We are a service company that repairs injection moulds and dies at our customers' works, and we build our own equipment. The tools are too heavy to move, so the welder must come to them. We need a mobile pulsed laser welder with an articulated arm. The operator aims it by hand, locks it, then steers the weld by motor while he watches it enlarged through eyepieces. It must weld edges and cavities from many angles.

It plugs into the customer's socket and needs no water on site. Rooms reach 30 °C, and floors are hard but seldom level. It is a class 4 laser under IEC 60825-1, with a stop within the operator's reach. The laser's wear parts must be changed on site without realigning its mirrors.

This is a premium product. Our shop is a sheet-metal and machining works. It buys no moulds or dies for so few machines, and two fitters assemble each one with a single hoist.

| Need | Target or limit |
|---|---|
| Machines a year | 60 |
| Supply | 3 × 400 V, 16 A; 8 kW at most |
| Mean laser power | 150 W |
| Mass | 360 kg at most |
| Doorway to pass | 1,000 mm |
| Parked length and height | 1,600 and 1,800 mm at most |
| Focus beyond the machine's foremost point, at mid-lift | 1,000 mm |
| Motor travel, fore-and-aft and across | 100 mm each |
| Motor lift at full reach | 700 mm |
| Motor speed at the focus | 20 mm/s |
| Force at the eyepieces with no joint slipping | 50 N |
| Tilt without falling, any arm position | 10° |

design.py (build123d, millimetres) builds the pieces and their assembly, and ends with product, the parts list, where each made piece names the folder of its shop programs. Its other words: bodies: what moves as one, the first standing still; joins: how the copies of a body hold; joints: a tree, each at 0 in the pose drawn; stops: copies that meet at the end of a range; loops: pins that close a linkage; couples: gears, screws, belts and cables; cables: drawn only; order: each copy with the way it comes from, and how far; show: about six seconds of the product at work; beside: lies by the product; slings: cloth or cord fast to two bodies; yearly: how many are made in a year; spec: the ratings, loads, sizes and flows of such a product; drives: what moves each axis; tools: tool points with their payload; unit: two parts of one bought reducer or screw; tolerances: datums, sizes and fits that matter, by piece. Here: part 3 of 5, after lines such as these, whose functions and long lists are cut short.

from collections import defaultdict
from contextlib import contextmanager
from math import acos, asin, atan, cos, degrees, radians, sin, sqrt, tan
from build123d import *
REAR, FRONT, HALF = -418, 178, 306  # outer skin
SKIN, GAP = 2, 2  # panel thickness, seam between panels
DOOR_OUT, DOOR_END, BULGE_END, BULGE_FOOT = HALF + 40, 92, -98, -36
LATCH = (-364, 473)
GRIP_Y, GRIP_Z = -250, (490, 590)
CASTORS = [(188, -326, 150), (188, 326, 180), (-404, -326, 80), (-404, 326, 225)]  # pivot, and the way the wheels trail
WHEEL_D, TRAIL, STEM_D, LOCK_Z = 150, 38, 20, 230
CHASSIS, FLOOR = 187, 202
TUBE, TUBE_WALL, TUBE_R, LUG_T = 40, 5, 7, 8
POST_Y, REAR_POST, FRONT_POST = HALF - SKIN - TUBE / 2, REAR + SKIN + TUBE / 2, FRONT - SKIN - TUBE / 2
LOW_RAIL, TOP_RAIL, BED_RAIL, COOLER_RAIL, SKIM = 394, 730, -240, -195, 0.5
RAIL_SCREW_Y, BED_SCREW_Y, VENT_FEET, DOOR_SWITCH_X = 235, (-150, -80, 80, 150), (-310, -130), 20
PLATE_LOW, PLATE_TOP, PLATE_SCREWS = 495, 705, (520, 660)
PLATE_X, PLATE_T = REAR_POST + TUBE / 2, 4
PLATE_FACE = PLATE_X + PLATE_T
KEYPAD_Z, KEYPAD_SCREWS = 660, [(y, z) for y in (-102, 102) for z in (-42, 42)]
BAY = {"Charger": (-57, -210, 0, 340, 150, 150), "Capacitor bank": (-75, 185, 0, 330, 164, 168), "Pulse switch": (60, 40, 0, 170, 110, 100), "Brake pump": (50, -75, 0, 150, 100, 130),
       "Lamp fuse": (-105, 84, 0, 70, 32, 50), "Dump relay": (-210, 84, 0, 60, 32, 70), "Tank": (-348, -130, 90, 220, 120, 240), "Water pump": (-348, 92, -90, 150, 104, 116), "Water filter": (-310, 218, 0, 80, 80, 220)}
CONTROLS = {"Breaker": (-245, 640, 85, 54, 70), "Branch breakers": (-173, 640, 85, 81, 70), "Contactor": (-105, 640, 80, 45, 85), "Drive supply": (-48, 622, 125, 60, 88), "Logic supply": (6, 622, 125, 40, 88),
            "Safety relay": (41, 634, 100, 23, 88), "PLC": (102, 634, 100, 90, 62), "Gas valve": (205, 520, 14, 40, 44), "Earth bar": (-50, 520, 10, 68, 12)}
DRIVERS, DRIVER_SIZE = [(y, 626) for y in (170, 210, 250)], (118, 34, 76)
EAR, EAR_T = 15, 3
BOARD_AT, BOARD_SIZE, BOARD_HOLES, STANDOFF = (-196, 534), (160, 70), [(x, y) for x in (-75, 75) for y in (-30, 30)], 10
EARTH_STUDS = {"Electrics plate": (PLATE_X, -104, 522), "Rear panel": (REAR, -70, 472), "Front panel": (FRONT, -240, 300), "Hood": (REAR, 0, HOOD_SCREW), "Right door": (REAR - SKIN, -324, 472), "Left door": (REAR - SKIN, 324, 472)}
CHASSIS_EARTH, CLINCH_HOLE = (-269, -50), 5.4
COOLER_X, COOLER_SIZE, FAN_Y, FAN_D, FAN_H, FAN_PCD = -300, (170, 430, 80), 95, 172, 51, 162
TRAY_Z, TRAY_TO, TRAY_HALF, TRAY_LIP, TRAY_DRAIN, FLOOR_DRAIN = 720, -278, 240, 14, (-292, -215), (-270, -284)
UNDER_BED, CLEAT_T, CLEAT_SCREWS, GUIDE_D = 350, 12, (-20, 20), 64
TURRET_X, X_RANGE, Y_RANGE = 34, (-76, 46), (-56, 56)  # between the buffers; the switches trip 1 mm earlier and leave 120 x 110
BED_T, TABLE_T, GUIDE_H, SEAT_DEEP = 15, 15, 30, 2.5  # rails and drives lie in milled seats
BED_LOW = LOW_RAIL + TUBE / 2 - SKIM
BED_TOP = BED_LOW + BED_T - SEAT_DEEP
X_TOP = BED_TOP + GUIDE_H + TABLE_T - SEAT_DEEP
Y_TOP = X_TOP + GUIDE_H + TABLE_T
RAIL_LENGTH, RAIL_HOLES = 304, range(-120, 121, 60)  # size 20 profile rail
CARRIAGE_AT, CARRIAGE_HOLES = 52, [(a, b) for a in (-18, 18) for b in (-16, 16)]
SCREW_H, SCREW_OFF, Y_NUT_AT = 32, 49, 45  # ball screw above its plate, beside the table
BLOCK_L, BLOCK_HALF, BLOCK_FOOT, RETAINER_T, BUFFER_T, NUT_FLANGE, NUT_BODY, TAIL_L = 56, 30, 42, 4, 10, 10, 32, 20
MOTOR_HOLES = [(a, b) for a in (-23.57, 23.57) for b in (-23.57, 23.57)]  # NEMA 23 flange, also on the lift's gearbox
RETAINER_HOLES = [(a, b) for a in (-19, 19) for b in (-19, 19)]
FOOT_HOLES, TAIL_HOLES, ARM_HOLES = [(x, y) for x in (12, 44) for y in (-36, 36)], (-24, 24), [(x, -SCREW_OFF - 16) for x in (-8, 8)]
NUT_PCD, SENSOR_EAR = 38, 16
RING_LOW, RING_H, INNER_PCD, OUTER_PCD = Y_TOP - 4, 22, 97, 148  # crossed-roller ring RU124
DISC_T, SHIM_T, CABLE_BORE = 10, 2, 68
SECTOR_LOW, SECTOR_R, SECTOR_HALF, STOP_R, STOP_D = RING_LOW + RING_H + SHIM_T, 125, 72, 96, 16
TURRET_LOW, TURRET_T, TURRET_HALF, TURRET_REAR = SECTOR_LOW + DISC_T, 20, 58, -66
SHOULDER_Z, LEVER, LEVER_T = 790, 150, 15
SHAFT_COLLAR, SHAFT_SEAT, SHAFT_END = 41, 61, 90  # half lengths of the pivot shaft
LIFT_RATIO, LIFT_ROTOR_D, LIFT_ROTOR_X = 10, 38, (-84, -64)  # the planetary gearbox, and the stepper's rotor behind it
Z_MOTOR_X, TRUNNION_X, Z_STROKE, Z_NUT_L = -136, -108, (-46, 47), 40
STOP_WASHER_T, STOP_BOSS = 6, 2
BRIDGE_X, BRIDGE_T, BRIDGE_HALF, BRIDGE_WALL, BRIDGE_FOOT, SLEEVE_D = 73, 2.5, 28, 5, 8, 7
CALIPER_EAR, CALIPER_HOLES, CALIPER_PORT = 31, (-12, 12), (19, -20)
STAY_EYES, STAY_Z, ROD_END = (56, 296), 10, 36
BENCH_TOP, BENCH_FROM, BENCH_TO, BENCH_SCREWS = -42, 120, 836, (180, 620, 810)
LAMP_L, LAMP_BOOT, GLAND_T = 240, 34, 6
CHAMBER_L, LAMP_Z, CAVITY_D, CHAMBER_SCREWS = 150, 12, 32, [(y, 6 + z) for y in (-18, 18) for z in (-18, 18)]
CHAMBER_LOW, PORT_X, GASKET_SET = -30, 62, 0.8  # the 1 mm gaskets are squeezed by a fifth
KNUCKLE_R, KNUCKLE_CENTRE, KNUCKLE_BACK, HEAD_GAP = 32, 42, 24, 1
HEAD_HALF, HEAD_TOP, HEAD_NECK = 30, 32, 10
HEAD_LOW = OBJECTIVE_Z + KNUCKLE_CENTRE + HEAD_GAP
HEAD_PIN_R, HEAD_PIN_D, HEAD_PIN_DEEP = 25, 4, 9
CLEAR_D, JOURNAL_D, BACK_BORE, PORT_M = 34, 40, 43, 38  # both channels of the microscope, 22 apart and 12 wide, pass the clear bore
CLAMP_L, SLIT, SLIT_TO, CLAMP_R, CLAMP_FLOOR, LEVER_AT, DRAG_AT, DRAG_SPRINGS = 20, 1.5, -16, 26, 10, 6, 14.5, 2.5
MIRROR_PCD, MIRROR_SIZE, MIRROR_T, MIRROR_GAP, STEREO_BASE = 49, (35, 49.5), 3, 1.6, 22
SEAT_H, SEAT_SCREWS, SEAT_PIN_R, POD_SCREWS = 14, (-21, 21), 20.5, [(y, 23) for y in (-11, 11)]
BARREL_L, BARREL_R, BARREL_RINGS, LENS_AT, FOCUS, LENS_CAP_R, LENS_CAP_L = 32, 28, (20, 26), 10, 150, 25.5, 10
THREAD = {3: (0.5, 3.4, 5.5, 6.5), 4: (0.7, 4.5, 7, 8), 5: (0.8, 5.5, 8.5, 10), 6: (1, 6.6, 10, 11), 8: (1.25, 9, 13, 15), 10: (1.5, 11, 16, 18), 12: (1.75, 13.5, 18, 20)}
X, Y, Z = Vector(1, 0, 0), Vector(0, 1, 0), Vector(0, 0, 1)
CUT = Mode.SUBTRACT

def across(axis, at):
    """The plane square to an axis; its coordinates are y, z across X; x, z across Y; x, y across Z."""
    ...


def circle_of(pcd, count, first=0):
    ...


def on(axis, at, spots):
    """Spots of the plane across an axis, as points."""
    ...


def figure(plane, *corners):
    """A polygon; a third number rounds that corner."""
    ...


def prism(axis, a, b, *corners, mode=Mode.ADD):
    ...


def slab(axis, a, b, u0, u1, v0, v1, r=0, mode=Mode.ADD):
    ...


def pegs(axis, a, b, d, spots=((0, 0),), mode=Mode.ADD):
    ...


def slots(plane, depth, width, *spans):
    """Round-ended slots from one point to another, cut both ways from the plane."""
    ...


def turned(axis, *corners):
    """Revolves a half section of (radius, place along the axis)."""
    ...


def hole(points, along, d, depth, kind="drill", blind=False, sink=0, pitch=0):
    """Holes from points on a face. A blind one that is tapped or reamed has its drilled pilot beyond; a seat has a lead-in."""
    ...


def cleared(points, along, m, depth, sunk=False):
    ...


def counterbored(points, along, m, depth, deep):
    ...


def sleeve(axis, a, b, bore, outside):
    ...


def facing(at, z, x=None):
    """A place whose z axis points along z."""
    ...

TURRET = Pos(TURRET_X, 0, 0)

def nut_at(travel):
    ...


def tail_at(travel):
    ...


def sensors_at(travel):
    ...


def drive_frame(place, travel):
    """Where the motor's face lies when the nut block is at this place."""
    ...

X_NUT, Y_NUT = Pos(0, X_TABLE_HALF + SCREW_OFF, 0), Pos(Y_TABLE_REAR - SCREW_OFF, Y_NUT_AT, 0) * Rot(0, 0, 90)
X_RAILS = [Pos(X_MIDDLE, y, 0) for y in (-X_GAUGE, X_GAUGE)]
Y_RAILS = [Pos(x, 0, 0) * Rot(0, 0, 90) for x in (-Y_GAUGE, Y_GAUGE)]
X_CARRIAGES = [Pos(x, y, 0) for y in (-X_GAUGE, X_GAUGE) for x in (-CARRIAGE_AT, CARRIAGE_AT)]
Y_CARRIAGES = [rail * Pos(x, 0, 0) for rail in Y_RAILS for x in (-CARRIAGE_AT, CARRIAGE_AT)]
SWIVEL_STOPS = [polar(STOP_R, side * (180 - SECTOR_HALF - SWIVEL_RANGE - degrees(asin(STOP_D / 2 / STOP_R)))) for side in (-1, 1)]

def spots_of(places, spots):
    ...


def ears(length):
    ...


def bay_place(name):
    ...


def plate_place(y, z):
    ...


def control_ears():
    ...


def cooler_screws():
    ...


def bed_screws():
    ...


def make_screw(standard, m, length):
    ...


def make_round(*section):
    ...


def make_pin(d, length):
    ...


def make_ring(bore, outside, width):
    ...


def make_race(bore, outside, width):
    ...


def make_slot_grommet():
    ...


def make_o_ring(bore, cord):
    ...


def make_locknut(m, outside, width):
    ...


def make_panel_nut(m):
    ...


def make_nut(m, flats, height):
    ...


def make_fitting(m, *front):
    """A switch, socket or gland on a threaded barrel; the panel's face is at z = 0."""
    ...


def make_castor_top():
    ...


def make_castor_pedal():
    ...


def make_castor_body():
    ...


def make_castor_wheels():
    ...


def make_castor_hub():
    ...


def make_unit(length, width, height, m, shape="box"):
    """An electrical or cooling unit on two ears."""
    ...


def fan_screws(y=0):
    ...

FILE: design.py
def make_exchanger():
    length, width, height = COOLER_SIZE
    with BuildPart() as part:
        slab(Z, 0, height, -length / 2, length / 2, -width / 2, width / 2)
        slab(Z, 0, EAR_T, REAR_POST - COOLER_X - 12, COOLER_RAIL - COOLER_X + 12, -RAIL_SCREW_Y - 12, RAIL_SCREW_Y + 12)
        slab(Z, 0, 20, 3 - length / 2, length / 2 - 3, 5 - width / 2, width / 2 - 5, mode=CUT)  # the skirt spreads the air under the fins
        for x in range(-54, 55, 12):
            for y in (-FAN_Y, FAN_Y):
                half = sqrt(76**2 - x**2)
                slab(Z, 0, height, x - 4, x + 4, y - half + 6, y + half - 6, mode=CUT)
        cleared(on(Z, EAR_T, [(x - COOLER_X, y) for x, y in cooler_screws()]), -Z, 5, EAR_T)
        pegs(Z, height - 12, height, 4, fan_screws(-FAN_Y) + fan_screws(FAN_Y), CUT)
    return part.part


def make_fan():
    with BuildPart() as part:
        sleeve(Z, 0, FAN_H, FAN_D - 22, FAN_D)
        pegs(Z, 4, FAN_H, 60)
        for r in range(38, 72, 8):  # finger guard
            sleeve(Z, FAN_H - 2, FAN_H, 2 * r - 2, 2 * r + 2)
        slab(Z, FAN_H - 4, FAN_H, -78, 78, -2, 2)
        slab(Z, FAN_H - 4, FAN_H, -2, 2, -78, 78)
        for a in range(0, 360, 72):
            extrude(figure(Plane(Rot(0, 0, a) * Pos(0, 0, 24) * Rot(35, 0, 0)), (24, -12), (68, -24), (68, 24), (24, 12)), amount=1.5)
        cleared(on(Z, FAN_H, fan_screws()), -Z, 4, FAN_H)
    return part.part


def make_keypad():
    with BuildPart() as part:
        slab(Z, 0, 5, -110, 110, -50, 50, 6)
        slab(Z, -24, 0, -90, 90, -34, 34, 5)
        slab(Z, 4, 5, -85, 20, -25, 25, 2, CUT)
        pegs(Z, 5, 6, 13, [(x, y) for x in (40, 60, 80) for y in (-20, 0, 20)])
        cleared(on(Z, 5, KEYPAD_SCREWS), -Z, 4, 5)
    return part.part


def make_touch_screen():
    with BuildPart() as part:
        slab(Z, 0, 24, 42, 150, -100, 100, 6)
        slab(Z, 23, 24, 53, 139, -78, 78, 2, CUT)
        pegs(Z, 0, 10, 4, [(110, y) for y in (-50, 50)], CUT)
    return part.part


def make_grip():
    low, high = GRIP_Z
    with BuildPart() as part:
        prism(Y, -6, 6, (0, low - 6), (36, low - 6, 16), (36, high + 6, 16), (0, high + 6), (0, high - 6), (25, high - 6, 6), (25, low + 6, 6), (0, low + 6))
        hole([(0, 0, z) for z in GRIP_Z], X, 5, 12)
    return part.part


def make_latch():
    deep = DOOR_OUT - HALF + SKIN
    with BuildPart() as part:
        turned(Z, (0, -deep - 8), (4, -deep - 8), (4, -deep), (10, -deep), (10, -20), (23.5, -20), (23.5, 0), (32, 0), (30, 3), (22, 3), (19, -14), (0, -14))
        slab(Z, -14, 1, -5, 5, -16, 16, 4)
    return part.part


def make_joystick():
    return make_round((0, 0), (46, 0), (46, 22), (38, 32), (18, 32), (7, 44), (7, 52), (14, 56), (16, 72, 8), (0, 76))


def make_pedal():
    with BuildPart() as part:
        prism(Y, -50, 50, (-110, 0), (110, 0), (110, 30, 8), (-50, 78, 20), (-110, 78, 12))
    return part.part


RAIL_SECTION = [(10, 0), (10, 7), (7.5, 9.5), (7.5, 11.5), (10, 14), (10, 17.5)]


def make_rail():
    with BuildPart() as part:
        prism(X, -RAIL_LENGTH / 2, RAIL_LENGTH / 2, *RAIL_SECTION, *[(-y, z) for y, z in RAIL_SECTION[::-1]])
        hole([(x, 0, 17.5) for x in RAIL_HOLES], -Z, 9.5, 8.5)
        hole([(x, 0, 17.5) for x in RAIL_HOLES], -Z, 6, 17.5)
    return part.part


def make_carriage():
    way = [(y + 0.05, z + 0.05 * (z > 15)) for y, z in RAIL_SECTION]
    with BuildPart() as part:
        slab(X, -25.25, 25.25, -22, 22, 4.6, GUIDE_H)
        slab(X, -38.75, 38.75, -21, 21, 4.6, GUIDE_H - 1)
        prism(X, -40, 40, *way, *[(-y, z) for y, z in way[::-1]], mode=CUT)
        pegs(Z, GUIDE_H - 7, GUIDE_H, 5, CARRIAGE_HOLES, CUT)
    return part.part


def make_stepper(side, length, shaft):
    half, waist = side / 2, 19
    with BuildPart() as part:
        slab(X, -5, 0, -half, half, -half, half, 4)
        prism(X, -length, -5, *[(a * y, b * z) for a, b, turn in ((1, 1, 1), (-1, 1, -1), (-1, -1, 1), (1, -1, -1)) for y, z in ((half, waist), (waist, waist), (waist, half))[::turn]])
        pegs(X, 0, 1.6, 38.1)
        pegs(X, -30, 2, shaft + 0.2, mode=CUT)
        pegs(X, -28.2, -9.8, 24.4, mode=CUT)
        pegs(X, -5, 0, 4.5, MOTOR_HOLES, CUT)
    return part.part


def make_rotor(shaft):
    with BuildPart() as part:
        pegs(X, -28, 19, shaft)
        pegs(X, -28, -10, 24)
    return part.part


def make_lift_motor():
    """Stepper and planetary gearbox in one case."""
    back, front = LIFT_ROTOR_X
    with BuildPart() as part:
        add(make_stepper(60, 100, 12))
        pegs(X, back - 10.2, -30, 8.2, mode=CUT)
        pegs(X, back - 0.2, front + 0.2, LIFT_ROTOR_D + 0.4, mode=CUT)
    return part.part


def make_lift_rotor():  # its shaft ends as the sun gear, at the output's planet carrier
    with BuildPart() as part:
        pegs(X, LIFT_ROTOR_X[0] - 10, -28.5, 8)
        pegs(X, *LIFT_ROTOR_X, LIFT_ROTOR_D)
    return part.part


def make_coupling(outside, bore):
    r = outside / 2
    with BuildPart() as part:
        turned(X, (bore / 2, 7), (r, 7), (r, 15), (r - 1.5, 15), (r - 1.5, 24), (r, 24), (r, 32), (5, 32), (5, 20), (bore / 2, 20))
    return part.part


SCREW_END = [(0, 21), (5, 21), (5, 32.5), (6, 32.5), (6, BLOCK_L), (8, BLOCK_L)]


def make_ball_screw(travel):
    tail = tail_at(travel)
    with BuildPart() as part:
        turned(X, *SCREW_END, (8, tail + 2), (7, tail + 2), (7, tail + 6), (5, tail + 6), (5, tail + 16), (0, tail + 16))
    return part.part


def make_ball_nut():
    with BuildPart() as part:
        turned(X, (8.05, 0), (24, 0), (24, NUT_FLANGE), (14, NUT_FLANGE), (14, NUT_FLANGE + NUT_BODY), (8.05, NUT_FLANGE + NUT_BODY))
        for z in (-30, 20):
            slab(X, 0, NUT_FLANGE, -30, 30, z, z + 10, mode=CUT)
        pegs(X, 0, NUT_FLANGE, 5.5, circle_of(NUT_PCD, 4, 45), CUT)
    return part.part


Z_SCREW_END = -Z_MOTOR_X + Z_STROKE[1] + Z_NUT_L / 2 - STOP_BOSS


def make_lead_screw():
    with BuildPart() as part:
        turned(X, *SCREW_END, (10, BLOCK_L + 2), (10, Z_SCREW_END), (3, Z_SCREW_END), (3, Z_SCREW_END - 16), (0, Z_SCREW_END - 16))
    return part.part


def make_lead_nut():
    with BuildPart() as part:
        slab(X, -Z_NUT_L / 2, Z_NUT_L / 2, -20, 20, -20, 20, 4)
        pegs(Y, 0.3 - SHAFT_COLLAR, SHAFT_COLLAR - 0.3, 24)
        pegs(Y, -SHAFT_COLLAR - LEVER_T, SHAFT_COLLAR + LEVER_T, 12)
        pegs(X, -Z_NUT_L / 2, Z_NUT_L / 2, 20.1, mode=CUT)
    return part.part


def make_sensor():
    with BuildPart() as part:
        slab(Z, 0, 7, -6, 6, -6, SENSOR_EAR - 4)
        slab(Z, 0, 3, -6, 6, -6, SENSOR_EAR + 6)
        cleared([(0, SENSOR_EAR, 3)], -Z, 3, 3)
    return part.part


def make_roller_ring(inner):
    with BuildPart() as part:
        if inner:
            sleeve(Z, 0, RING_H, 80, 123.7)
            pegs(Z, 0, RING_H, 5, circle_of(INNER_PCD, 10), CUT)
        else:
            sleeve(Z, 0, RING_H, 124.3, 165)
            counterbored(on(Z, RING_H, circle_of(OUTER_PCD, 10, 18)), -Z, 5, RING_H, 6)
    return part.part

def make_caliper():
    """About the disc's rim; x points outward and z to the ear. Disc springs in the cylinder shut the jaws through a lever of 1.5 to 1; a 20 mm piston at 100 bar opens them."""
    with BuildPart() as part:
        prism(Y, -20, 20, (-13, -17, 3), (18, -17, 8), (18, CALIPER_EAR + 7, 5), (2, CALIPER_EAR + 7), (2, 17), (-13, 17, 3))
        slab(Y, -20, 20, -14, 2, -DISC_T / 2 - 1, DISC_T / 2 + 1, mode=CUT)
        for side in (-1, 1):  # pads
            slab(Z, side * (DISC_T / 2 - 0.02), side * (DISC_T / 2 + 1), -12, -2, -16, 16)
        pegs(Z, CALIPER_PORT[1] - 10, -DISC_T / 2 - 1, 26, [(CALIPER_PORT[0], 0)])
        pegs(Y, -20, 20, 10, [CALIPER_PORT])
        counterbored([(18, y, CALIPER_EAR) for y in CALIPER_HOLES], -X, 6, 16, 6.5)
    return part.part


def make_rod_end():
    with BuildPart() as part:
        pegs(Y, -4.5, 4.5, 24)
        pegs(Y, -7.5, 6, 13)
        pegs(X, 10, ROD_END, 13)
        pegs(X, ROD_END - 16, ROD_END, 8, mode=CUT)
        pegs(Y, -9, 6, 8.1, mode=CUT)
    return part.part


def make_earth_lug():
    with BuildPart() as part:
        sleeve(Z, 0, 1.5, 5.3, 11)
        slab(Z, 0, 1.5, -2.5, 2.5, -10, -4)
        pegs(Y, -20, -9, 5.5, [(0, 2.9)])
    return part.part


def make_shutter():
    with BuildPart() as part:
        slab(Z, 0, EAR_T, -9, 9, -30, 30)
        slab(X, -9, 9, -15, 15, 0, 58, 2)
        pegs(X, -9, 9, 10, [(0, -BENCH_TOP)], CUT)
        cleared(on(Z, EAR_T, [(0, y) for y, _ in ears(30)]), -Z, 4, EAR_T)
    return part.part


def make_expander():
    with BuildPart() as part:
        add(make_unit(110, 30, 24, 4))
        pegs(X, -55, 55, 44, [(0, -BENCH_TOP)])
        pegs(X, -55, 55, 20, [(0, -BENCH_TOP)], CUT)
    return part.part


def make_reflector():
    half = CHAMBER_L / 2
    with BuildPart() as part:
        pegs(X, -half, half, CAVITY_D - 0.2, [(0, LAMP_Z / 2)])
        slots(across(X, 0), half, 8, ((0, 0), (0, LAMP_Z)))
        pegs(X, -half, half, 13, [(0, LAMP_Z)], CUT)
        pegs(Y, -20, 20, 10, [(side * PORT_X, LAMP_Z / 2) for side in (-1, 1)], CUT)
    return part.part


def make_water_union():
    with BuildPart() as part:
        pegs(Z, -8, 0, 12)
        pegs(Z, 0, 22, 16)
        pegs(X, -20, 0, 12, [(0, 14)])
        pegs(Z, -8, 17, 7, mode=CUT)
        pegs(X, -20, 0, 7, [(0, 14)], CUT)
    return part.part


def make_thumb_screw(length, knob):
    return make_round((0, 0), (2, 0), (2.5, 0.5), (2.5, length), (knob / 2, length), (knob / 2, length + 5), (knob / 2 - 1, length + 6), (0, length + 6))


def make_clamp_lever(m, length, handle, neck):
    with BuildPart() as part:
        turned(Z, (0, -length), (m / 2, -length), (m / 2, 0), *[(m - 0.25, 0)] * bool(neck), (m - 0.25, neck), (m / 2 + 3.5, neck + 1), (m / 2 + 4, neck + 14), (0, neck + 16))
        prism(Y, -4, 4, (0, neck + 5), (handle, neck + 13), (handle, neck + 20), (0, neck + 14))
    return part.part


def make_oval_mirror():
    with BuildPart() as part:
        with BuildSketch():
            Ellipse(MIRROR_SIZE[0] / 2, MIRROR_SIZE[1] / 2)
        extrude(amount=MIRROR_T)
    return part.part


HEAD_HOSE = [(0, 0, 0), (0, 0, 25), (6, -20, 60), (20, -63, 76), (39, -105, 52), (57, -124, -4), (71, -125, -62), (81, -125, -100)]
RAIL_HOSE = [(0, 0, 0), (0, 0, 24), (-2, 0, 50), (-8, 0, 76)]
HOSE_VALVE = (9, 24)  # its face and its place along the head's hose


def make_gas_hose(way):
    with BuildPart() as part:
        pegs(Z, -7, 0, 10)
        if way is HEAD_HOSE:
            pegs(X, 0, HOSE_VALVE[0], 10, [(0, HOSE_VALVE[1])])
        curve = Edge.make_spline([Vector(p) for p in way], tangents=[Z, Vector(way[-1]) - Vector(way[-2])])
        count = round(curve.length / 14)
        for a, b in ((curve @ (k / count), curve @ ((k + 1) / count)) for k in range(count)):
            add(Solid.make_cone(7.5, 4.5, (b - a).length + 2 * (b != curve @ 1), Plane(a, z_dir=b - a if a.length else Z)))
    return part.part


def make_hose_valve():
    with BuildPart() as part:
        pegs(Z, 0, 6, 7)
        slab(Z, 6, 14, -10, 10, -2.5, 2.5, 2)
    return part.part


def hose_end(way):
    curve = Edge.make_spline([Vector(p) for p in way], tangents=[Z, Vector(way[-1]) - Vector(way[-2])])
    return facing(way[-1], curve @ 1 - curve @ (1 - 1 / round(curve.length / 14)))


def make_microscope():
    rows = [(-27, 26, 0, 7), (30, 30, 0, 20), (110, 46, 0, 58), (160, 52, 8, 72), (182, 50, 22, 58)]  # x, half width, underside, top
    with BuildPart() as part:
        loft([figure(across(X, x), *[(y, z, min(12, (top - low) / 3)) for y, z in ((-half, low), (half, low), (half, top), (-half, top))]) for x, half, low, top in rows], ruled=True)
        turned(Z, (0, 1), (25, 1), (25, -2), (23.5, -2), (23.5, -7), (25, -7), (25, -8.5), (0, -8.5))
        pegs(Z, -8.5, -1.5, HEAD_PIN_D + 0.2, [(0, -SEAT_PIN_R)], CUT)  # for the seat's pin
        for k in range(5):  # the ribbed wedge under the prism housing
            inset = k + 2 * (k % 2)
            prism(Z, -2.5 * k, -2.5 * (k + 1), (34, inset - 28), (108 - inset, inset - 36), (108 - inset, 36 - inset), (34, 28 - inset))
        for place in EYEPIECES:
            add(place * Solid.make_cylinder(16, 80, Plane.XY.offset(-80)))
            add(place * Solid.make_cylinder(14, 10, Plane.XY.offset(-10)), mode=CUT)
    return part.part


EYEPIECES = [Pos(222, y, 86) * Rot(0, 58, 0) for y in (-33, 33)]


def make_display():
    with BuildPart() as part:
        slab(Z, -8, 0, 30, 92, -29, 29, 2)
    return part.part


# ---------------------------------------------------------------- Parts list

WHITE, BLUE, BLACK, SILVER, STEEL, GREY = "#deddd6 paint", "#1c3366 paint", "black paint", "#c9c8c4 paint", "zinc steel", "#4a4a4e paint"
S235, DC01, AL, SHEET_AL, INOX = "mild steel S235", "steel DC01", "aluminium 6061-T6", "aluminium 5052-H32", "stainless steel 304"
pieces, shapes = {}, {}


def thread(male, d, pitch, a, b):
    return {"male": male, "d": d, "pitch": pitch, "from": list(a), "to": list(b)}


def tappings(m, points, way):
    return [thread(False, m, THREAD[m][0], Vector(p), Vector(p) + way) for p in points]


def made(material, finish, *names, **more):
    for name in names:
        folder = name.lower().replace(" ", "_")
        pieces[name], shapes[name] = {"folder": folder, "material": material, "finish": finish, **more}, globals()["make_" + folder]


def bought(name, what, shape, *sizes, **more):
    pieces[name], shapes[name] = {"bought": what, **more}, lambda: shape(*sizes)


def bearing(name, what, bore, split_at, outside, width, grams):
    bought(name + " inner", what, make_race, bore, split_at - 0.3, width, material="steel", finish="steel", grams=round(grams * 0.45))
    bought(name + " outer", what, make_race, split_at + 0.3, outside, width, material="steel", finish="steel", grams=round(grams * 0.55))


PORT_MALE = thread(True, PORT_M, 1, (0, 0, -8), (0, 0, -2))
made(S235, WHITE, "Chassis", "Belly pan", "Rear post", "Front post", "Side rail", "Top rail", "Bed rail", "Cross rail", "Latch lug")
made(DC01, WHITE, "Hood", "Deck", "Scoop", "Front band", "Right door", "Left door", "Door tongue", "Front panel", "Rear panel", "Drip tray")
made(DC01, STEEL, "Baffle")
made(DC01, BLUE, "Right vent panel", "Left vent panel")
made(S235, BLACK, "Screen bracket", "Push bar")
made(S235, GREY, "Boot ring")
made("PA12", BLUE, "Right front guard", "Left front guard", "Right rear guard", "Left rear guard")
made("PA12", BLACK, "Horn")
made("PA12", SILVER, "Trough", "Display pod")
made("PA12", "white plastic", "Cable guide", "Cable cleat")
made("fabric", "black rubber", "Boot")
made("FR4", "green plastic", "Interface board")
made(S235, STEEL, "Electrics plate", "Bed", "Retainer", "Ring shim", "Turret plate", "Right cheek", "Left cheek", "Lever", "Stop washer", "Rocker disc")
made("steel C45", "blackened steel", "Shaft spacer", "Elbow spacer", "Weight")
made("alloy steel 42CrMo4", "steel", "Pivot shaft")
made(INOX, "stainless steel", "Brake sector", "Swivel disc", "Chamber", "Stay", "Boot collar", "Swivel shim")
made(INOX, "blackened steel", "Elbow disc")
made("brass C360", "brass", "Head pivot", threads=[PORT_MALE])
made("rubber NBR", "black rubber", "Buffer", "Friction ring")
made("rubber EPDM", "black rubber", "Chamber gasket")
made("silicone", "black rubber", "Mirror gasket")
made("acetal (POM)", "white plastic", "End plate", "Gland plate")
made(AL, "aluminium", "X table", "Y table", "Drive block", "Trunnion block", "Nut block", "Tail block", "Bar cap", "Bench", "Cradle", "Accessory rail", "Holder", "Mirror post", "Mirror cell", "Drum rod")
made(AL, BLACK, "Bar bracket")
made(AL, GREY, "Clevis")
made(AL, BLUE, "Foot", "Link", "Swivel housing", "Dome cap", "Drum cap", "Mirror holder", "Dichroic holder")
made(SHEET_AL, BLUE, "Side cover", "Stop cover")
made(AL, SILVER, "Spindle", "Right core", "Left core", "Right dome", "Left dome", "Collar", "Drum shell", "Drum end", "Beam tube", "Nose", "Microscope seat")
made(AL, SILVER, "Tilt knuckle", "Turn knuckle", "Lens knuckle", threads=[thread(False, PORT_M, 1, (-KNUCKLE_R, 0, KNUCKLE_CENTRE), (9 - KNUCKLE_R, 0, KNUCKLE_CENTRE))])
made(AL, SILVER, "Head body", threads=[thread(False, PORT_M, 1, (0, -HEAD_HALF, 0), (0, 9 - HEAD_HALF, 0)), thread(False, PORT_M, 1, (0, 0, HEAD_LOW), (0, 0, HEAD_LOW + 9))])
made(AL, SILVER, "Lens barrel", threads=[PORT_MALE, thread(False, 42, 1, (0, 0, BARREL_L), (0, 0, LENS_AT + 8))])
made(AL, "black anodised aluminium", "Lens ring", threads=[thread(True, 42, 1, (0, 0, 0), (0, 0, 7))])
made(AL, "black anodised aluminium", "Lens cap", threads=[thread(True, 42, 1, (0, 0, -5.5), (0, 0, -1.5))])
made("PA12", "white plastic", "Cable bridge")
pieces["Stay"]["threads"] = [thread(True, 8, 1.25, (s * 98, 0, 0), (s * 78.5, 0, 0)) for s in (-1, 1)]
pieces["Pivot shaft"]["threads"] = [thread(True, 35, 1.5, (0, s * SHAFT_END, 0), (0, s * (SHAFT_SEAT + 17), 0)) for s in (-1, 1)]

CASTOR = "twin-wheel castor 150 with total lock, M20 stem, 150 kg"
bought("Castor top", CASTOR, make_castor_top, material="steel", finish=STEEL, grams=380, threads=[thread(True, STEM_D, 2.5, (0, 0, LOCK_Z + 9 - CHASSIS), (0, 0, 2))])
bought("Castor pedal", "push-on lock pedal for a castor's cam", make_castor_pedal, material="PA6-GF30", finish="#2f62b5 plastic", grams=20)
bought("Castor body", CASTOR, make_castor_body, material="PA6-GF30", finish="#c9c8c4 plastic", grams=600)
bought("Castor wheels", CASTOR, make_castor_wheels, material="PA6", finish="#2c2c2c plastic", grams=1000)
bought("Castor hub", CASTOR, make_castor_hub, material="PA6", finish="#d5d2c8 plastic", grams=60)
for name, what, shape, finish, grams in (
    ("Charger", "capacitor charger 3 x 400 V 7 kW, with discharge resistors", "finned", "aluminium", 18000),
    ("Capacitor bank", "capacitor bank 8 x 6.8 mF 500 V with shrouded bus bars", "cans", "#1d3f8f plastic", 10000),
    ("Pulse switch", "IGBT pulse switch 600 A with simmer supply and 24 V enable", "finned", "aluminium", 3500),
    ("Lamp fuse", "semiconductor fuse 125 A 700 V DC in a shrouded holder", "box", "white plastic", 250),
    ("Dump relay", "dump relay 24 V, shut without power, with a 39 ohm 7 kJ resistor", "box", "grey plastic", 400),
    ("Brake pump", "hydraulic power pack 24 V 60 W 100 bar with a valve that vents without power", "box", "#55585c paint", 4000),
    ("Tank", "PP water tank 6 l with chiller coil, level and temperature switch, filled", "tank", "white plastic", 6800),
    ("Water pump", "stainless water pump 230 V 370 W, 8 l/min at 2 bar", "pump", "#55585c paint", 5500),
    ("Water filter", "deionising and particle filter with flow switch", "cartridge", "#2f62b5 plastic", 1300),
):
    bought(name, what, make_unit, *BAY[name][3:], 6, shape, finish=finish, grams=grams)
for name, what, finish, grams in (
    ("Breaker", "circuit breaker 3-pole C16", "white plastic", 350),
    ("Branch breakers", "two circuit breakers C6 and a motor protector 1.6 A", "white plastic", 500),
    ("Contactor", "contactor 3-pole 25 A, coil 24 V", "grey plastic", 450),
    ("Drive supply", "power supply 230 V to 48 V 10 A", "aluminium", 1200),
    ("Logic supply", "power supply 230 V to 24 V 10 A", "aluminium", 700),
    ("Safety relay", "two-channel safety relay 24 V, PL d, three 6 A outputs", "yellow plastic", 200),
    ("PLC", "PLC 24 V with three step outputs and CAN", "grey plastic", 450),
    ("Gas valve", "solenoid valve 24 V 2 W for argon", "black plastic", 100),
    ("Earth bar", "earth terminal bar, 9 ways", "brass", 60),
):
    bought(name, what, make_unit, CONTROLS[name][2], *CONTROLS[name][3:], 4, finish=finish, grams=grams)
bought("Stepper driver", "stepper driver 48 V 5.6 A", make_unit, *DRIVER_SIZE, 4, "finned", finish="black plastic", grams=300)
bought("Exchanger", "water-to-air heat exchanger 6 kW, stainless tubes", make_exchanger, finish="aluminium", grams=6000, threads=tappings(4, on(Z, COOLER_SIZE[2], fan_screws(-FAN_Y) + fan_screws(FAN_Y)), -12 * Z))
bought("Fan", "fan 172 x 51, 24 V 40 W, with finger guard", make_fan, finish="black plastic", grams=900)
bought("Keypad", "display with membrane keypad 24 V", make_keypad, finish="#2a2f3a plastic", grams=400)
bought("Touch screen", "touch screen 7 inch 24 V", make_touch_screen, finish="#c9c8c4 plastic", grams=650, threads=tappings(4, [(110, y, 0) for y in (-50, 50)], 10 * Z))
bought("Grip", "bow handle 100, M5", make_grip, finish="black plastic", grams=50, threads=tappings(5, [(0, 0, z) for z in GRIP_Z], 12 * X))
bought("Latch", "flush screw latch 64, M8", make_latch, finish="black plastic", grams=90, threads=[thread(True, 8, 1.25, (0, 0, HALF - SKIN - DOOR_OUT), (0, 0, HALF - SKIN - DOOR_OUT - 8))])
bought("Joystick", "three-axis joystick unit 24 V with brake switch, on a magnet base of 60 N", make_joystick, finish="black plastic", grams=700)
bought("Mains plug", "CEE plug 400 V 16 A, 5 poles", make_round, (0, 0), (12, 0), (14, 22), (26, 40), (30, 90), (34, 92), (34, 100), (28, 100), (28, 136), (24, 136), (24, 104), (0, 104), finish="#c0281e plastic", grams=190)
bought("Pedal", "two-stage foot switch 24 V", make_pedal, finish="#6d6d6b paint", grams=1300)
for name, what, m, finish, front in (
    ("Emergency stop", "emergency stop button 22 mm, two contacts", 22, "#c0281e plastic", [(15, 0), (15, 8), (10, 8), (10, 16), (20, 16), (20, 24, 6), (0, 28)]),
    ("Arm stop", "emergency stop button 16 mm, two contacts", 16, "#c0281e plastic", [(11, 0), (11, 5), (7, 5), (7, 10), (15, 10), (15, 17, 5), (0, 20)]),
    ("Emission lamp", "LED warning lamp 22 mm, 24 V", 22, "#e8a317 plastic", [(15, 0), (15, 4), (13, 4), (13, 16, 8), (0, 18)]),
    ("Key switch", "key switch 22 mm", 22, "chrome", [(15, 0), (14, 8), (6, 8), (6, 20), (0, 20)]),
    ("Main switch", "main switch 3-pole 25 A, 22 mm", 22, "black plastic", [(26, 0), (26, 5), (14, 6), (12, 20), (0, 20)]),
    ("Mains gland", "cable gland M20 with strain relief and ribbed bend guard", 20, "black plastic", [(13, 0), (13, 6), (11, 6), (11, 18), *[(r, 18 + 5 * k + z) for k in range(5) for r, z in ((8, 0), (8, 2), (10.5 - k / 4, 2), (10.5 - k / 4, 5))], (6.6, 43)]),
    ("Gas inlet", "bulkhead coupling M20 for 6 mm gas tube", 20, "brass", [(13, 0), (13, 6), (7, 6), (7, 22), (0, 22)]),
    *[(name, "self-closing bulkhead coupling M20 for 10 mm water hose", 20, "chrome", [(13, 0), (13, 6), (8, 6), (8, 20), (0, 20)]) for name in ("Chiller inlet", "Chiller outlet")],
    ("Pedal socket", "keyed panel socket M20 with plug, 5 poles", 20, "chrome", [(13, 0), (13, 3), (10, 3), (10, 24), (6, 36), (0, 36)]),
    ("Interlock socket", "keyed panel socket M20 with bridging plug, 4 poles", 20, "chrome", [(13, 0), (13, 3), (10, 3), (10, 24), (0, 24)]),
    ("Deck socket", "keyed panel socket M20 with plug, 12 poles", 20, "chrome", [(13, 0), (13, 3), (9, 3), (9, 12), (11, 12), (11, 26), (6, 38), (0, 38)]),
):
    bought(name, what, make_fitting, m, *front, finish=finish, grams=60, threads=[thread(True, m, 1.5, (0, 0, 0), (0, 0, -26))])
for m, pitch, grams in ((8, 1, 3), (12, 1, 5), (16, 1.5, 6), (20, 1.5, 8), (22, 1.5, 9)):
    bought(f"Panel nut M{m}", f"locknut M{m}x{pitch}", make_panel_nut, m, finish="brass", grams=grams, threads=[thread(False, m, pitch, (0, 0, 0), (0, 0, 5))])
bought("Earth lug", "earth lug M5 with serrated lock washer", make_earth_lug, material="copper", finish="zinc steel", grams=3)
bought("Slot grommet", "oblong rubber grommet 135 x 15 for 1.5 sheet", make_slot_grommet, material="rubber", finish="black rubber", grams=4)
bought("Grommet", "rubber grommet 12 for 3 to 6 mm", make_round, (3.1, -6.5), (5.6, -6.5), (6.8, -4.5), (6.05, -4.5), (6.05, 0), (8.5, 0), (7.5, 2), (3.1, 2), material="rubber", finish="black rubber", grams=1)
bought("Rivet nut", "steel rivet nut M8", make_round, (4, -13), (5.52, -13), (5.52, 0), (7.5, 0), (7.5, 1.5), (4, 1.5), material="steel", finish=STEEL, grams=6, threads=tappings(8, [(0, 0, 1.5)], -14.5 * Z))
bought("Earth stud", "STUD M5x12", make_round, (0, 0), (2.5, 0), (2.5, 11.4), (1.9, 12), (0, 12))
bought("Nut M5", "ISO4032 M5", make_nut, 5, 8, 4.7)
bought("Thin nut M8", "ISO4035 M8", make_nut, 8, 13, 4)
bought("Nut M20", "ISO4032 M20", make_nut, 20, 30, 18)
bought("Clinch nut", "CLINCH M4", make_round, (2, -0.9), (CLINCH_HOLE / 2, -0.9), (CLINCH_HOLE / 2, 0), (3.95, 0), (3.95, 2), (2, 2))
bought("Standoff", "STANDOFF M3x10", make_ring, 3, 4.2, STANDOFF)
bought("Insert", "INSERT M5x8", make_round, (2.5, 0), (3, 0), (3, -8), (2.5, -8))

GUIDE = "linear guide size 20: rail and sealed, preloaded carriages"
bought("Rail", GUIDE, make_rail, material="steel", finish="steel", grams=670)
bought("Carriage", GUIDE, make_carriage, material="steel", finish="steel", grams=300, threads=tappings(5, on(Z, GUIDE_H, CARRIAGE_HOLES), -7 * Z))
STEPPER, GEARED_STEPPER = "stepper motor NEMA 23, 2 Nm 3 A", "stepper motor NEMA 23, 1.2 Nm 2.8 A, with 10:1 planetary gearbox for 12 Nm"
bought("Slide motor", STEPPER, make_stepper, 57, 76, 8, finish="black paint", grams=1025)
bought("Slide rotor", STEPPER, make_rotor, 8, finish="steel", grams=75)
bought("Lift motor", GEARED_STEPPER, make_lift_motor, finish="black paint", grams=1285)
bought("Lift rotor", GEARED_STEPPER, make_lift_rotor, finish="steel", grams=190)
bought("Lift output", GEARED_STEPPER, make_rotor, 12, finish="steel", grams=75)
for name, shaft, coupling in (("Slide", 8, 25), ("Lift", 12, 32)):
    bought(name + " coupling", f"clamp coupling {coupling} x 25, {shaft} to 10 mm", make_coupling, coupling, shaft, finish="aluminium", grams=coupling + 5)
SCREW_THREAD = thread(True, 12, 1, (32.5, 0, 0), (41, 0, 0))
for name, travel in (("X", X_RANGE), ("Y", Y_RANGE)):
    what = f"ball screw 16 x 5 with flanged nut, stroke {travel[1] - travel[0]}"
    bought(name + " screw", what, make_ball_screw, travel, material="steel", finish="steel", grams=330, threads=[SCREW_THREAD])
    bought(name + " nut", what, make_ball_nut, material="steel", finish="steel", grams=190)
LEAD = "lead screw Tr20 x 4, self-locking, with aluminium-bronze trunnion nut"
bought("Z screw", LEAD, make_lead_screw, material="steel", finish="steel", grams=360, threads=[SCREW_THREAD, *tappings(6, [(Z_SCREW_END, 0, 0)], -16 * X)])
bought("Z nut", LEAD, make_lead_nut, material="bronze", finish="bronze", grams=640)
bought("Locknut M12", "precision locknut M12x1 with locking screw", make_locknut, 12, 19, 7, finish="blackened steel", grams=8, threads=[thread(False, 12, 1, (0, 0, 0), (0, 0, 7))])
bought("Locknut M35", "self-locking locknut KM7, M35x1.5", make_locknut, 35, 52, 8, finish="blackened steel", grams=70, threads=[thread(False, 35, 1.5, (0, 0, 0), (0, 0, 8))])
bearing("Thrust bearing", "double-row angular-contact bearing 3201-2RS, 12 x 32 x 15.9", 12, 20, 32, 15.9, 58)
bearing("Pivot bearing", "sealed taper roller bearing 32007, 35 x 62 x 18", 35, 49, 62, 18, 220)
bearing("Swivel bearing", "sealed taper roller bearing 32912, 60 x 85 x 17", 60, 73, 85, 17, 290)
bought("Tail bearing inner", "BEARING 6000", make_ring, 10, 15.1, 8)
bought("Tail bearing outer", "BEARING 6000", make_race, 15.7, 26, 8)
ROLLER = "sealed crossed-roller bearing RU124, 80 x 165 x 22"
bought("Roller ring inner", ROLLER, make_roller_ring, True, material="steel", finish="steel", grams=1100, threads=tappings(5, on(Z, RING_H, circle_of(INNER_PCD, 10)), -RING_H * Z))
bought("Roller ring outer", ROLLER, make_roller_ring, False, material="steel", finish="steel", grams=1500)
bought("Bush", "plain bush 12 x 14 x 15, PTFE-lined bronze", make_ring, 12.06, 14, 15, material="bronze", finish="bronze", grams=5)
bought("Screw sleeve", "knurled brass compression limiter for M5, 7 x 8", make_ring, 5.5, SLEEVE_D + 0.05, BRIDGE_FOOT, material="brass", finish="brass", grams=1)
bought("Limit switch", "flat inductive switch 24 V, 3 mm range on all metals", make_sensor, finish="yellow plastic", grams=15)
bought("Lever switch", "inductive switch M8 24 V, 2 mm range", make_pin, 8, 30, finish="chrome", grams=15, threads=[thread(True, 8, 1, (0, 0, 0), (0, 0, 30))])
for name, length, grams in (("Door switch", 50, 30), ("Cover switch", 22, 15)):
    bought(name, f"inductive safety switch M12 x {length}, 24 V, two channels for series wiring", make_pin, 12, length, finish="chrome", grams=grams, threads=[thread(True, 12, 1, (0, 0, 0), (0, 0, length))])
bought("Caliper", "spring-applied lever brake caliper, hydraulic release, 4 kN", make_caliper, material="steel", finish="#b9b8b4 paint", grams=480)
bought("Rod end", "rod end M8, female", make_rod_end, finish="steel", grams=45, threads=tappings(8, [(ROD_END, 0, 0)], -16 * X))
for d, length in ((4, 12), (8, 20), (8, 32), (10, 24), (12, 40), (16, 45)):
    bought(f"Pin {d}x{length}", f"hardened dowel pin ISO 8734, {d} x {length}", make_pin, d, length, material="hardened steel", finish="steel", grams=round(0.0062 * d * d * length, 1))

bought("Igniter", "lamp ignition unit 20 kV, potted", make_unit, 60, 44, 36, 4, finish="black plastic", grams=350)
bought("Shutter", "beam shutter, solenoid 24 V 5 W, monitored", make_shutter, finish="black paint", grams=90)
bought("Arm terminal", "potted distributor 24 V with seven keyed sockets", make_unit, 30, 32, 24, 4, finish="grey plastic", grams=50)
bought("Expander", "motorised beam expander 1064 nm, 24 V, CAN", make_expander, finish="black paint", grams=450)
bought("Rear mirror", "laser mirror 25 x 6, 1064 nm", make_pin, 25, 6, material="glass", finish="clear", grams=7)
bought("Output coupler", "output coupler 25 x 6, 1064 nm", make_pin, 25, 6, material="glass", finish="clear", grams=7)
bought("Cell ring", "ORING 24x2.5", make_o_ring, 24, 2.5)
bought("Rod seal", "ORING 6x2", make_o_ring, 6, 2)
bought("Lamp seal", "ORING 7.5x2", make_o_ring, 7.5, 2)
bought("Reflector", "glazed ceramic laser reflector 32 x 150", make_reflector, material="ceramic", finish="white paint", grams=230)
bought("Laser rod", "Nd:YAG rod 6.35 x 180", make_pin, 6.35, 180, material="glass", finish="#c9a6c9 plastic", grams=26)
bought("Flash lamp", f"krypton flash lamp 8 x {LAMP_L}, 450 V 6 kW, water-cooled", make_pin, 8, LAMP_L, material="glass", finish="clear", grams=24)
LAMP_END = LAMP_L / 2 - CHAMBER_L / 2 - GASKET_SET - 10 - GLAND_T
bought("Lamp connector", "push-on lamp socket 600 A with spring lamellae, in a PTFE boot for 25 kV", make_round, (4, 0), (7.5, 0), (7.5, LAMP_BOOT - 1), (6.5, LAMP_BOOT), (0, LAMP_BOOT), (0, LAMP_END + 0.5), (4, LAMP_END + 0.5), material="PTFE", finish="white plastic", grams=16)
bought("Flow tube", "samarium glass flow tube 12.8 x 112", make_ring, 10.8, 12.8, 2 * PORT_X - 12, material="glass", finish="clear", grams=10)
bought("Water union", "stainless elbow union M12 with sealing collar, for 10 mm hose", make_water_union, finish="stainless steel", grams=35, threads=[thread(True, 12, 1.5, (0, 0, 0), (0, 0, -8))])
bought("Gas union", "push-in union M5 with sealing collar, for 6 mm tube", make_round, (1.2, -4), (2.5, -4), (2.5, 0), (5, 0), (5, 16), (3, 16), (3, 4), (1.2, 4), finish="chrome", grams=4, threads=[thread(True, 5, 0.8, (0, 0, 0), (0, 0, -4))])
bought("Bending mirror", "oval laser mirror 35 x 49.5 x 3, 45 degrees", make_oval_mirror, material="glass", finish="clear", grams=9)
bought("Dichroic mirror", "oval dichroic mirror 35 x 49.5 x 3, 45 degrees", make_oval_mirror, material="glass", finish="clear", grams=9)
bought("Lens", "focusing lens 40, f = 150", make_pin, 40, 9, material="glass", finish="clear", grams=28)
bought("Protective glass", "protective glass 36 x 2", make_pin, 36, 2, material="glass", finish="clear", grams=5)
bought("Glass ring", "ORING 33.5x1.5", make_o_ring, 33.5, 1.5)
bought("Filter glass", "IR and UV filter glass 36 x 3", make_pin, 36, 3, material="glass", finish="clear", grams=8)
bought("Viewing shutter", "liquid-crystal shutter 36 x 4, 24 V, with trigger input and monitor", make_pin, 36, 4, material="glass", finish="clear", grams=10)
bought("Microscope", "stereo microscope tube with wedge, drilled for a 4 mm pin", make_microscope, finish="#d3ccb8 plastic", grams=1000, threads=[thread(False, 28, 0.75, p.position, (p * Pos(0, 0, -10)).position) for p in EYEPIECES])
EYE_RINGS = [(r, z + dz) for z in (8, 18, 28) for r, dz in ((20, 0), (18.5, 0), (18.5, 2), (20, 2))]
bought("Eyepiece", "eyepiece 10x, M28x0.75", make_round, (0, -8), (14, -8), (14, 0), (20, 0), *EYE_RINGS, (20, 40), (15, 40), (13, 34), (0, 34), finish="black plastic", grams=80, threads=[thread(True, 28, 0.75, (0, 0, 0), (0, 0, -8))])
bought("Display", "LCD module 24 V, CAN, with brake switch and emission lamp", make_display, finish="#5f9a82 plastic", grams=40)
bought("Short thumb screw", "knurled screw M5x9 with brass tip", make_thumb_screw, 9, 14, finish="black plastic", grams=8, threads=[thread(True, 5, 0.8, (0, 0, 0), (0, 0, 9))])
for name, m, length, handle, neck in (("Clamp lever", 5, 25, 46, 0), ("Head lever", 5, 20, 32, 16), ("Drum lever", 8, 55, 78, 0)):
    bought(name, f"indexing clamp lever M{m}x{length}", make_clamp_lever, m, length, handle, neck, finish="black plastic", grams=handle - 20, threads=[thread(True, m, THREAD[m][0], (0, 0, 0), (0, 0, -length))])
bought("Drag spring", "stack of 3 x 2 disc springs 8 x 4.2 x 0.4: 2.8 free, 630 N at 2.5", make_ring, 4.2, 8, DRAG_SPRINGS, material="steel", finish="blackened steel", grams=1)
HOSE_THREAD = [thread(True, 10, 1, (0, 0, 0), (0, 0, -7))]
for name, way in (("Head", HEAD_HOSE), ("Rail", RAIL_HOSE)):
    what = f"segmented gas hose with copper nozzle, {name.lower()}"
    bought(name + " hose", what, make_gas_hose, way, finish="#24508f plastic", grams=30, threads=HOSE_THREAD)
    bought(name + " nozzle", what, make_round, (0, 0), (7, 0), (7, 12), (4, 18), (3, 44), (0, 44), finish="copper", grams=15)
bought("Hose valve", pieces["Head hose"]["bought"], make_hose_valve, finish="#d9531e plastic", grams=2)
bought("Work light", "LED spot 24 V 3 W, M10x1", make_round, (0, -7), (5, -7), (5, 0), (8, 0), (8, 8), (11, 10), (11, 26), (0, 26), finish="aluminium", grams=30, threads=HOSE_THREAD)

# ---------------------------------------------------------------- Where each copy lies, in the order of assembly
#
# Screws in the drives, turret and arm are set with medium thread locker. Studs and nuts that "press" into sheet are self-clinching, and rubber that does is squeezed

places, bodies, joins, steps = defaultdict(list), defaultdict(list), [], [[]]
HERE = Location()


def way_of(place, way):
    return (place * Pos(way)).position - place.position


def copy(piece, body, place):
    places[piece].append(place)
    bodies[body].append(f"{piece}-{len(places[piece])}")
    return bodies[body][-1]


def step(names, way, travel, **more):
    """Copies come from this way; a list of ways and travels is a path, from their place outward."""
    moves = {"path": [list(w * t) for w, t in zip(way, travel)]} if isinstance(way, list) else {"from": [round(v, 6) for v in way], "travel": travel}
    steps[-1].append({"put": names, **moves, **more})
    return names


def put(piece, body, *where, way=Z, travel=80, join=None):
    """One step: copies of a piece come from this way. join: (how, the copy they are joined to, ...)."""
    names = step([copy(piece, body, place) for place in where or [HERE]], way, travel)
    joins.extend([name, other, join[0]] for name in names for other in (join or ())[1:])
    return names[0] if len(names) == 1 else names


def put_unit(parts, way, travel):
    """One step for the parts of a bought unit: (piece, body, place) each."""
    return step([copy(*part) for part in parts], way, travel)


def put_bearing(name, inner, outer, place, way, shaft=None, housing=None):
    rings = put_unit([(name + " inner", inner, place), (name + " outer", outer, place)], way, 70)
    joins.extend([ring, mate, "press"] for ring, mate in zip(rings, (shaft, housing)) if mate)


def screws(size, body, frame, points, along, standard="ISO4762", aside=None, sunk=0):
    m, length = map(int, size[1:].split("x"))
    name = {"ISO4762": "Screw", "ISO7380": "Button screw", "ISO10642": "Countersunk screw", "ISO4026": "Set screw"}[standard] + " " + size
    bought(name, f"{standard} {size}", make_screw, standard, m, length, **({"finish": "stainless steel"} if standard in (BUTTONS, SUNK) else {}))
    way, travel = way_of(frame, -along), length + 4 + sunk
    put(name, body, *[frame * facing(p, -along) for p in points], way=[way, aside] if aside else way, travel=[travel, 250] if aside else travel)


def radial_screws(size, body, frame, rays, standard):
    for ray in rays:
        screws(size, body, frame * ray, [(0, 0, 0)], -Z, standard)


@contextmanager
def group(name, way, travel, **more):
    steps.append([])
    yield
    built = steps.pop()
    steps[-1].append({"group": name, "steps": built})
    step(["@" + name], way, travel, **more)


def fitting(name, place, m, body="cabinet", t=SKIN):
    way = way_of(place, Z)
    put(name, body, place, way=way, travel=40)
    put(f"Panel nut M{m}", body, place * Pos(0, 0, -t - 5), way=-way, travel=30)


def earth_stud(piece, way=X, barrel=-Z, t=SKIN):
    """A clinched stud on a bare spot, with its lug and nut. The lug's barrel points this way."""
    place = facing(EARTH_STUDS[piece], way, way.cross(barrel))
    put("Earth stud", C, place, way=-way, travel=15, join=("press", piece + "-1"))
    lugs[piece] = place * Pos(0, 0, t)
    put("Earth lug", C, lugs[piece], way=way, travel=12)
    put("Nut M5", C, place * Pos(0, 0, t + 1.5), way=way, travel=12)


def earth_screw(piece, body, place):
    lugs[piece] = place
    put("Earth lug", body, place, way=way_of(place, Z), travel=12)
    screws("M5x10", body, place, [(0, 0, 1.5)], -Z)


SIDES, C, lugs = (-1, 1), "cabinet", {}
ALONG_X = Rot(0, 90, 0)
BUTTONS, SUNK = "ISO7380", "ISO10642"

# Welded frame (MAG)
put("Chassis", C)
put("Belly pan", C, way=-Z, join=("weld", "Chassis-1"))
put("Rear post", C, *[Pos(REAR_POST, s * POST_Y, 0) for s in SIDES], join=("weld", "Chassis-1"))
put("Front post", C, *[Pos(FRONT_POST, s * POST_Y, 0) for s in SIDES], join=("weld", "Chassis-1"))
for k, s in enumerate(SIDES, 1):
    for name, z in (("Side rail", LOW_RAIL), ("Top rail", TOP_RAIL)):
        put(name, C, Pos(0, s * POST_Y, z), way=s * Y, join=("weld", f"Rear post-{k}", f"Front post-{k}"))
    put("Latch lug", C, facing((LATCH[0], s * (HALF - SKIN - LUG_T), LATCH[1]), s * Y, X), way=s * Y, join=("weld", f"Rear post-{k}"))
for name, x, z, ends in (("Bed rail", BED_RAIL, LOW_RAIL, "Side rail"), ("Bed rail", FRONT_POST, LOW_RAIL, "Front post"), ("Cross rail", COOLER_RAIL, TOP_RAIL, "Top rail"), ("Cross rail", REAR_POST, TOP_RAIL, "Rear post")):
    put(name, C, Pos(x, 0, z), join=("weld", ends + "-1", ends + "-2"))
put("Drip tray", C, join=("weld", "Cross rail-2"))
castor_joints = []
for k, (x, y, turn) in enumerate(CASTORS, 1):
    top = Pos(x, y, CHASSIS) * Rot(0, 0, turn)
    axle = top * Pos(TRAIL, 0, WHEEL_D / 2 - CHASSIS)
    put_unit([("Castor top", C, Pos(x, y, CHASSIS)), ("Castor body", f"castor {k}", top), ("Castor wheels", f"wheel {k}", axle), *[("Castor hub", f"wheel {k}", axle * facing((0, 35 * s, 0), s * Y)) for s in SIDES]], -Z, 60)
    castor_joints += [{"name": f"castor {k}", "type": "hinge", "on": C, "moves": f"castor {k}", "at": [x, y, CHASSIS - 20], "axis": Z, "holds_by": [f"Castor top-{k}", f"Castor body-{k}"]},
                      {"name": f"wheel {k}", "type": "hinge", "on": f"castor {k}", "moves": f"wheel {k}", "at": axle.position, "axis": way_of(axle, Y), "holds_by": [f"Castor body-{k}", f"Castor wheels-{k}"]}]
put("Nut M20", C, *[Pos(x, y, FLOOR) for x, y, _ in CASTORS], travel=45)

# Supply, cooling and controls
for name, way in (("Pulse switch", X), ("Brake pump", X), ("Lamp fuse", -X), ("Dump relay", -X), ("Charger", -Y), ("Capacitor bank", Y), ("Water filter", -X), ("Tank", -X), ("Water pump", -X)):
    put(name, C, bay_place(name), way=way, travel=400)
    under_rail = {"aside": X, "sunk": BAY[name][5]} if way == X else {}
    screws("M6x16", C, bay_place(name), on(Z, EAR_T, ears(BAY[name][3])), -Z, **under_rail)
earth_screw("Chassis", C, Pos(*CHASSIS_EARTH, FLOOR))
put("Grommet", C, Pos(*FLOOR_DRAIN, FLOOR), travel=10, join=("press", "Chassis-1"))
put("Grommet", C, Pos(*TRAY_DRAIN, TRAY_Z + SKIN), travel=10, join=("press", "Drip tray-1"))
CLEAT = Pos(BED_RAIL + TUBE / 2, 0, 0)
put("Cable cleat", C, CLEAT, way=[X, Z], travel=[80, 250])
screws("M5x20", C, CLEAT, [(CLEAT_T, y, LOW_RAIL) for y in CLEAT_SCREWS], -X, aside=Z, sunk=60)
DOOR_SWITCHES = [facing((DOOR_SWITCH_X, s * (HALF - SKIN - 0.5), TOP_RAIL), -s * Y) for s in SIDES]
for s, place in zip(SIDES, DOOR_SWITCHES):
    put("Door switch", C, place, way=-s * Y, travel=45)
    put("Panel nut M12", C, place * Pos(0, 0, TUBE - 0.5), way=-s * Y, travel=15)
BOARD = facing((PLATE_X + STANDOFF, *BOARD_AT), X, Y)
with group("electrics", [X, -Y], [10, 650]):
    put("Electrics plate", C)
    put("Standoff", C, *[BOARD * Pos(*spot, -STANDOFF) for spot in BOARD_HOLES], way=-X, travel=20, join=("press", "Electrics plate-1"))
    put("Interface board", C, BOARD, way=X)
    screws("M3x10", C, BOARD, on(Z, 1.6, BOARD_HOLES), -Z)
    for name, (y, z, *_) in CONTROLS.items():
        put(name, C, plate_place(y, z), way=X)
    put("Stepper driver", C, *[plate_place(*spot) for spot in DRIVERS], way=X)
    screws("M4x8", C, HERE, on(X, PLATE_FACE + EAR_T, control_ears()), -X)
    earth_stud("Electrics plate", t=PLATE_T)
for s in SIDES:
    screws("M5x10", C, HERE, [(PLATE_FACE, s * POST_Y, z) for z in PLATE_SCREWS], -X, aside=s * Y)


def thrust_bearing(axis, body, drive, block):
    way = way_of(drive, X)
    put_bearing("Thrust bearing", axis + " screw", body, drive * Pos(BLOCK_L - 15.9, 0, 0) * ALONG_X, way, housing=block)
    retainer = put("Retainer", body, drive * Pos(BLOCK_L, 0, 0) * ALONG_X, way=way, travel=20)
    screws("M4x12", body, drive, on(X, BLOCK_L + RETAINER_T, RETAINER_HOLES), -X)
    put("Buffer", body, drive * Pos(BLOCK_L + RETAINER_T, 0, 0) * ALONG_X, way=way, travel=20, join=("glue", retainer))

def motor(axis, body, drive, size):
    way, rotor = way_of(drive, -X), axis + " screw"
    put("Locknut M12", rotor, drive * Pos(BLOCK_L - 15.9, 0, 0) * Rot(0, -90, 0), way=way, travel=50)
    coupling = put(size + " coupling", rotor, drive, way=way, travel=50, join=("clamp", axis.upper() + " screw-1"))
    turning = [("Lift output", rotor, drive), ("Lift rotor", "z rotor", drive)] if size == "Lift" else [("Slide rotor", rotor, drive)]
    joins.append([coupling, put_unit([(size + " motor", body, drive), *turning], way, 30)[1], "clamp"])
    screws("M4x12", body, drive, on(X, -5, MOTOR_HOLES), X)


def guides(axis, base, plate, rails, carriages, top):
    """Rails and table of one axis, on a plate whose milled rail seats are at this place."""
    table, name, way = axis + " table", axis.upper(), way_of(rails[0], -X)
    put("Rail", base, *[plate * rail for rail in rails], travel=30)
    screws("M5x20", base, plate, on(Z, 9, spots_of(rails, [(x, 0) for x in RAIL_HOLES])), -Z)
    for first in (1, 0):
        put("Carriage", table, *[TURRET * top * c for c in carriages[first::2]], way=way, travel=300)
    put(name + " table", table, TURRET * top * Pos(0, 0, GUIDE_H), travel=30)
    grip = 6.5 if axis == "x" else 4.5
    screws("M5x12" if axis == "x" else "M5x10", table, TURRET * top, on(Z, GUIDE_H + grip, spots_of(carriages, CARRIAGE_HOLES)), -Z)


def nut_block(axis, nut, top):
    place = TURRET * top * nut * Pos(0, 0, SCREW_H)
    put("Nut block", axis + " table", place, travel=40)
    screws("M6x25", axis + " table", place, on(Z, GUIDE_H + TABLE_T + 12 - SCREW_H, ARM_HOLES), -Z)
    return place


def ball_screw_drive(axis, base, nut, travel):
    table, name, drive, way = axis + " table", axis.upper(), drive_frame(nut, travel), way_of(nut, X)
    ball_nut, tail = drive * Pos(nut_at(travel), 0, 0), drive * Pos(tail_at(travel), 0, 0)
    put("Limit switch", base, *[drive * Pos(x, 0, -SCREW_H) for x in sensors_at(travel)], way=way_of(nut, Y), travel=60)
    screws("M3x10", base, drive, [(x, SENSOR_EAR, 3 - SCREW_H) for x in sensors_at(travel)], -Z)
    put_unit([(name + " screw", axis + " screw", drive), (name + " nut", table, ball_nut)], -way, 160)
    screws("M5x20", table, ball_nut, on(X, 0, circle_of(NUT_PCD, 4, 45)), X)
    with group(axis + " drive", -way, 60):
        thrust_bearing(axis, base, drive, put("Drive block", base, drive))
    motor(axis, base, drive, "Slide")
    with group(axis + " tail", [way, Z], [28, 60]):
        put("Buffer", base, tail * Pos(-BUFFER_T, 0, 0) * ALONG_X, way=-way, travel=20, join=("glue", put("Tail block", base, tail)))
    put_bearing("Tail bearing", axis + " screw", base, tail * Pos(6, 0, 0) * ALONG_X, way, name + " screw-1", f"Tail block-{len(places['Tail block'])}")
    screws("M6x22", base, drive, on(Z, 12 - SCREW_H, FOOT_HOLES + [(tail_at(travel) + TAIL_L / 2, y) for y in TAIL_HOLES]), -Z)
    return drive


def caliper(body, place):
    put("Caliper", body, place, way=way_of(place, X), travel=30)
    screws("M6x20", body, place, [(11.5, y, CALIPER_EAR) for y in CALIPER_HOLES], -X)


# X and Y slides and swivel
T = "turret"
SWIVEL_CALIPER = TURRET * facing((-SECTOR_R, 0, SECTOR_LOW + DISC_T / 2), -Z, -X)
with group("slides", X, 520):
    put("Bed", C, Pos(0, 0, BED_LOW))
    guides("x", C, Pos(0, 0, BED_TOP), X_RAILS, X_CARRIAGES, Pos(0, 0, BED_TOP))
    X_DRIVE = ball_screw_drive("x", C, nut_block("x", X_NUT, Pos(0, 0, BED_TOP)), X_RANGE)
    guides("y", "x table", TURRET * Pos(0, 0, X_TOP), Y_RAILS, Y_CARRIAGES, Pos(0, 0, X_TOP))
    Y_NUT_BLOCK = nut_block("y", Y_NUT, Pos(0, 0, X_TOP))
    put("Pin 16x45", "y table", *[TURRET * Pos(*spot, Y_TOP - TABLE_T) for spot in SWIVEL_STOPS], join=("press", "Y table-1"))
    put("Cable guide", "y table", TURRET * Pos(0, 0, RING_LOW - 1), travel=100, join=("glue", "Y table-1"))
    put_unit([("Roller ring inner", T, TURRET * Pos(0, 0, RING_LOW)), ("Roller ring outer", "y table", TURRET * Pos(0, 0, RING_LOW))], Z, 60)
    screws("M5x25", "y table", TURRET, on(Z, RING_LOW + RING_H - 6, circle_of(OUTER_PCD, 10, 18)), -Z)
    put("Ring shim", T, TURRET * Pos(0, 0, RING_LOW + RING_H))
    put("Brake sector", T, TURRET * Pos(0, 0, SECTOR_LOW))
    put("Turret plate", T, TURRET * Pos(0, 0, TURRET_LOW))
    screws("M5x45", T, TURRET, on(Z, TURRET_LOW + TURRET_T, circle_of(INNER_PCD, 10)), -Z)
    caliper("y table", SWIVEL_CALIPER)
    Y_DRIVE = ball_screw_drive("y", "x table", Y_NUT_BLOCK, Y_RANGE)
screws("M5x20", C, HERE, on(Z, BED_LOW + BED_T, bed_screws()), -Z)

# Shoulder and Z drive. At shoulder and elbow the left cone is clamped against a spacer and locates the shaft; the right one is free, and its nut sets the preload.
SHOULDER, A = TURRET * Pos(0, 0, SHOULDER_Z), "lower arm"


def pivot_end(frame, s, inner, outer, housing):
    way = way_of(frame, s * Y)
    put_bearing("Pivot bearing", inner, outer, frame * facing((0, s * SHAFT_SEAT, 0), s * Y), way, f"Pivot shaft-{len(places['Pivot shaft'])}", housing)
    put("Locknut M35", inner, frame * facing((0, s * (SHAFT_SEAT + 18), 0), s * Y), way=way, travel=30)
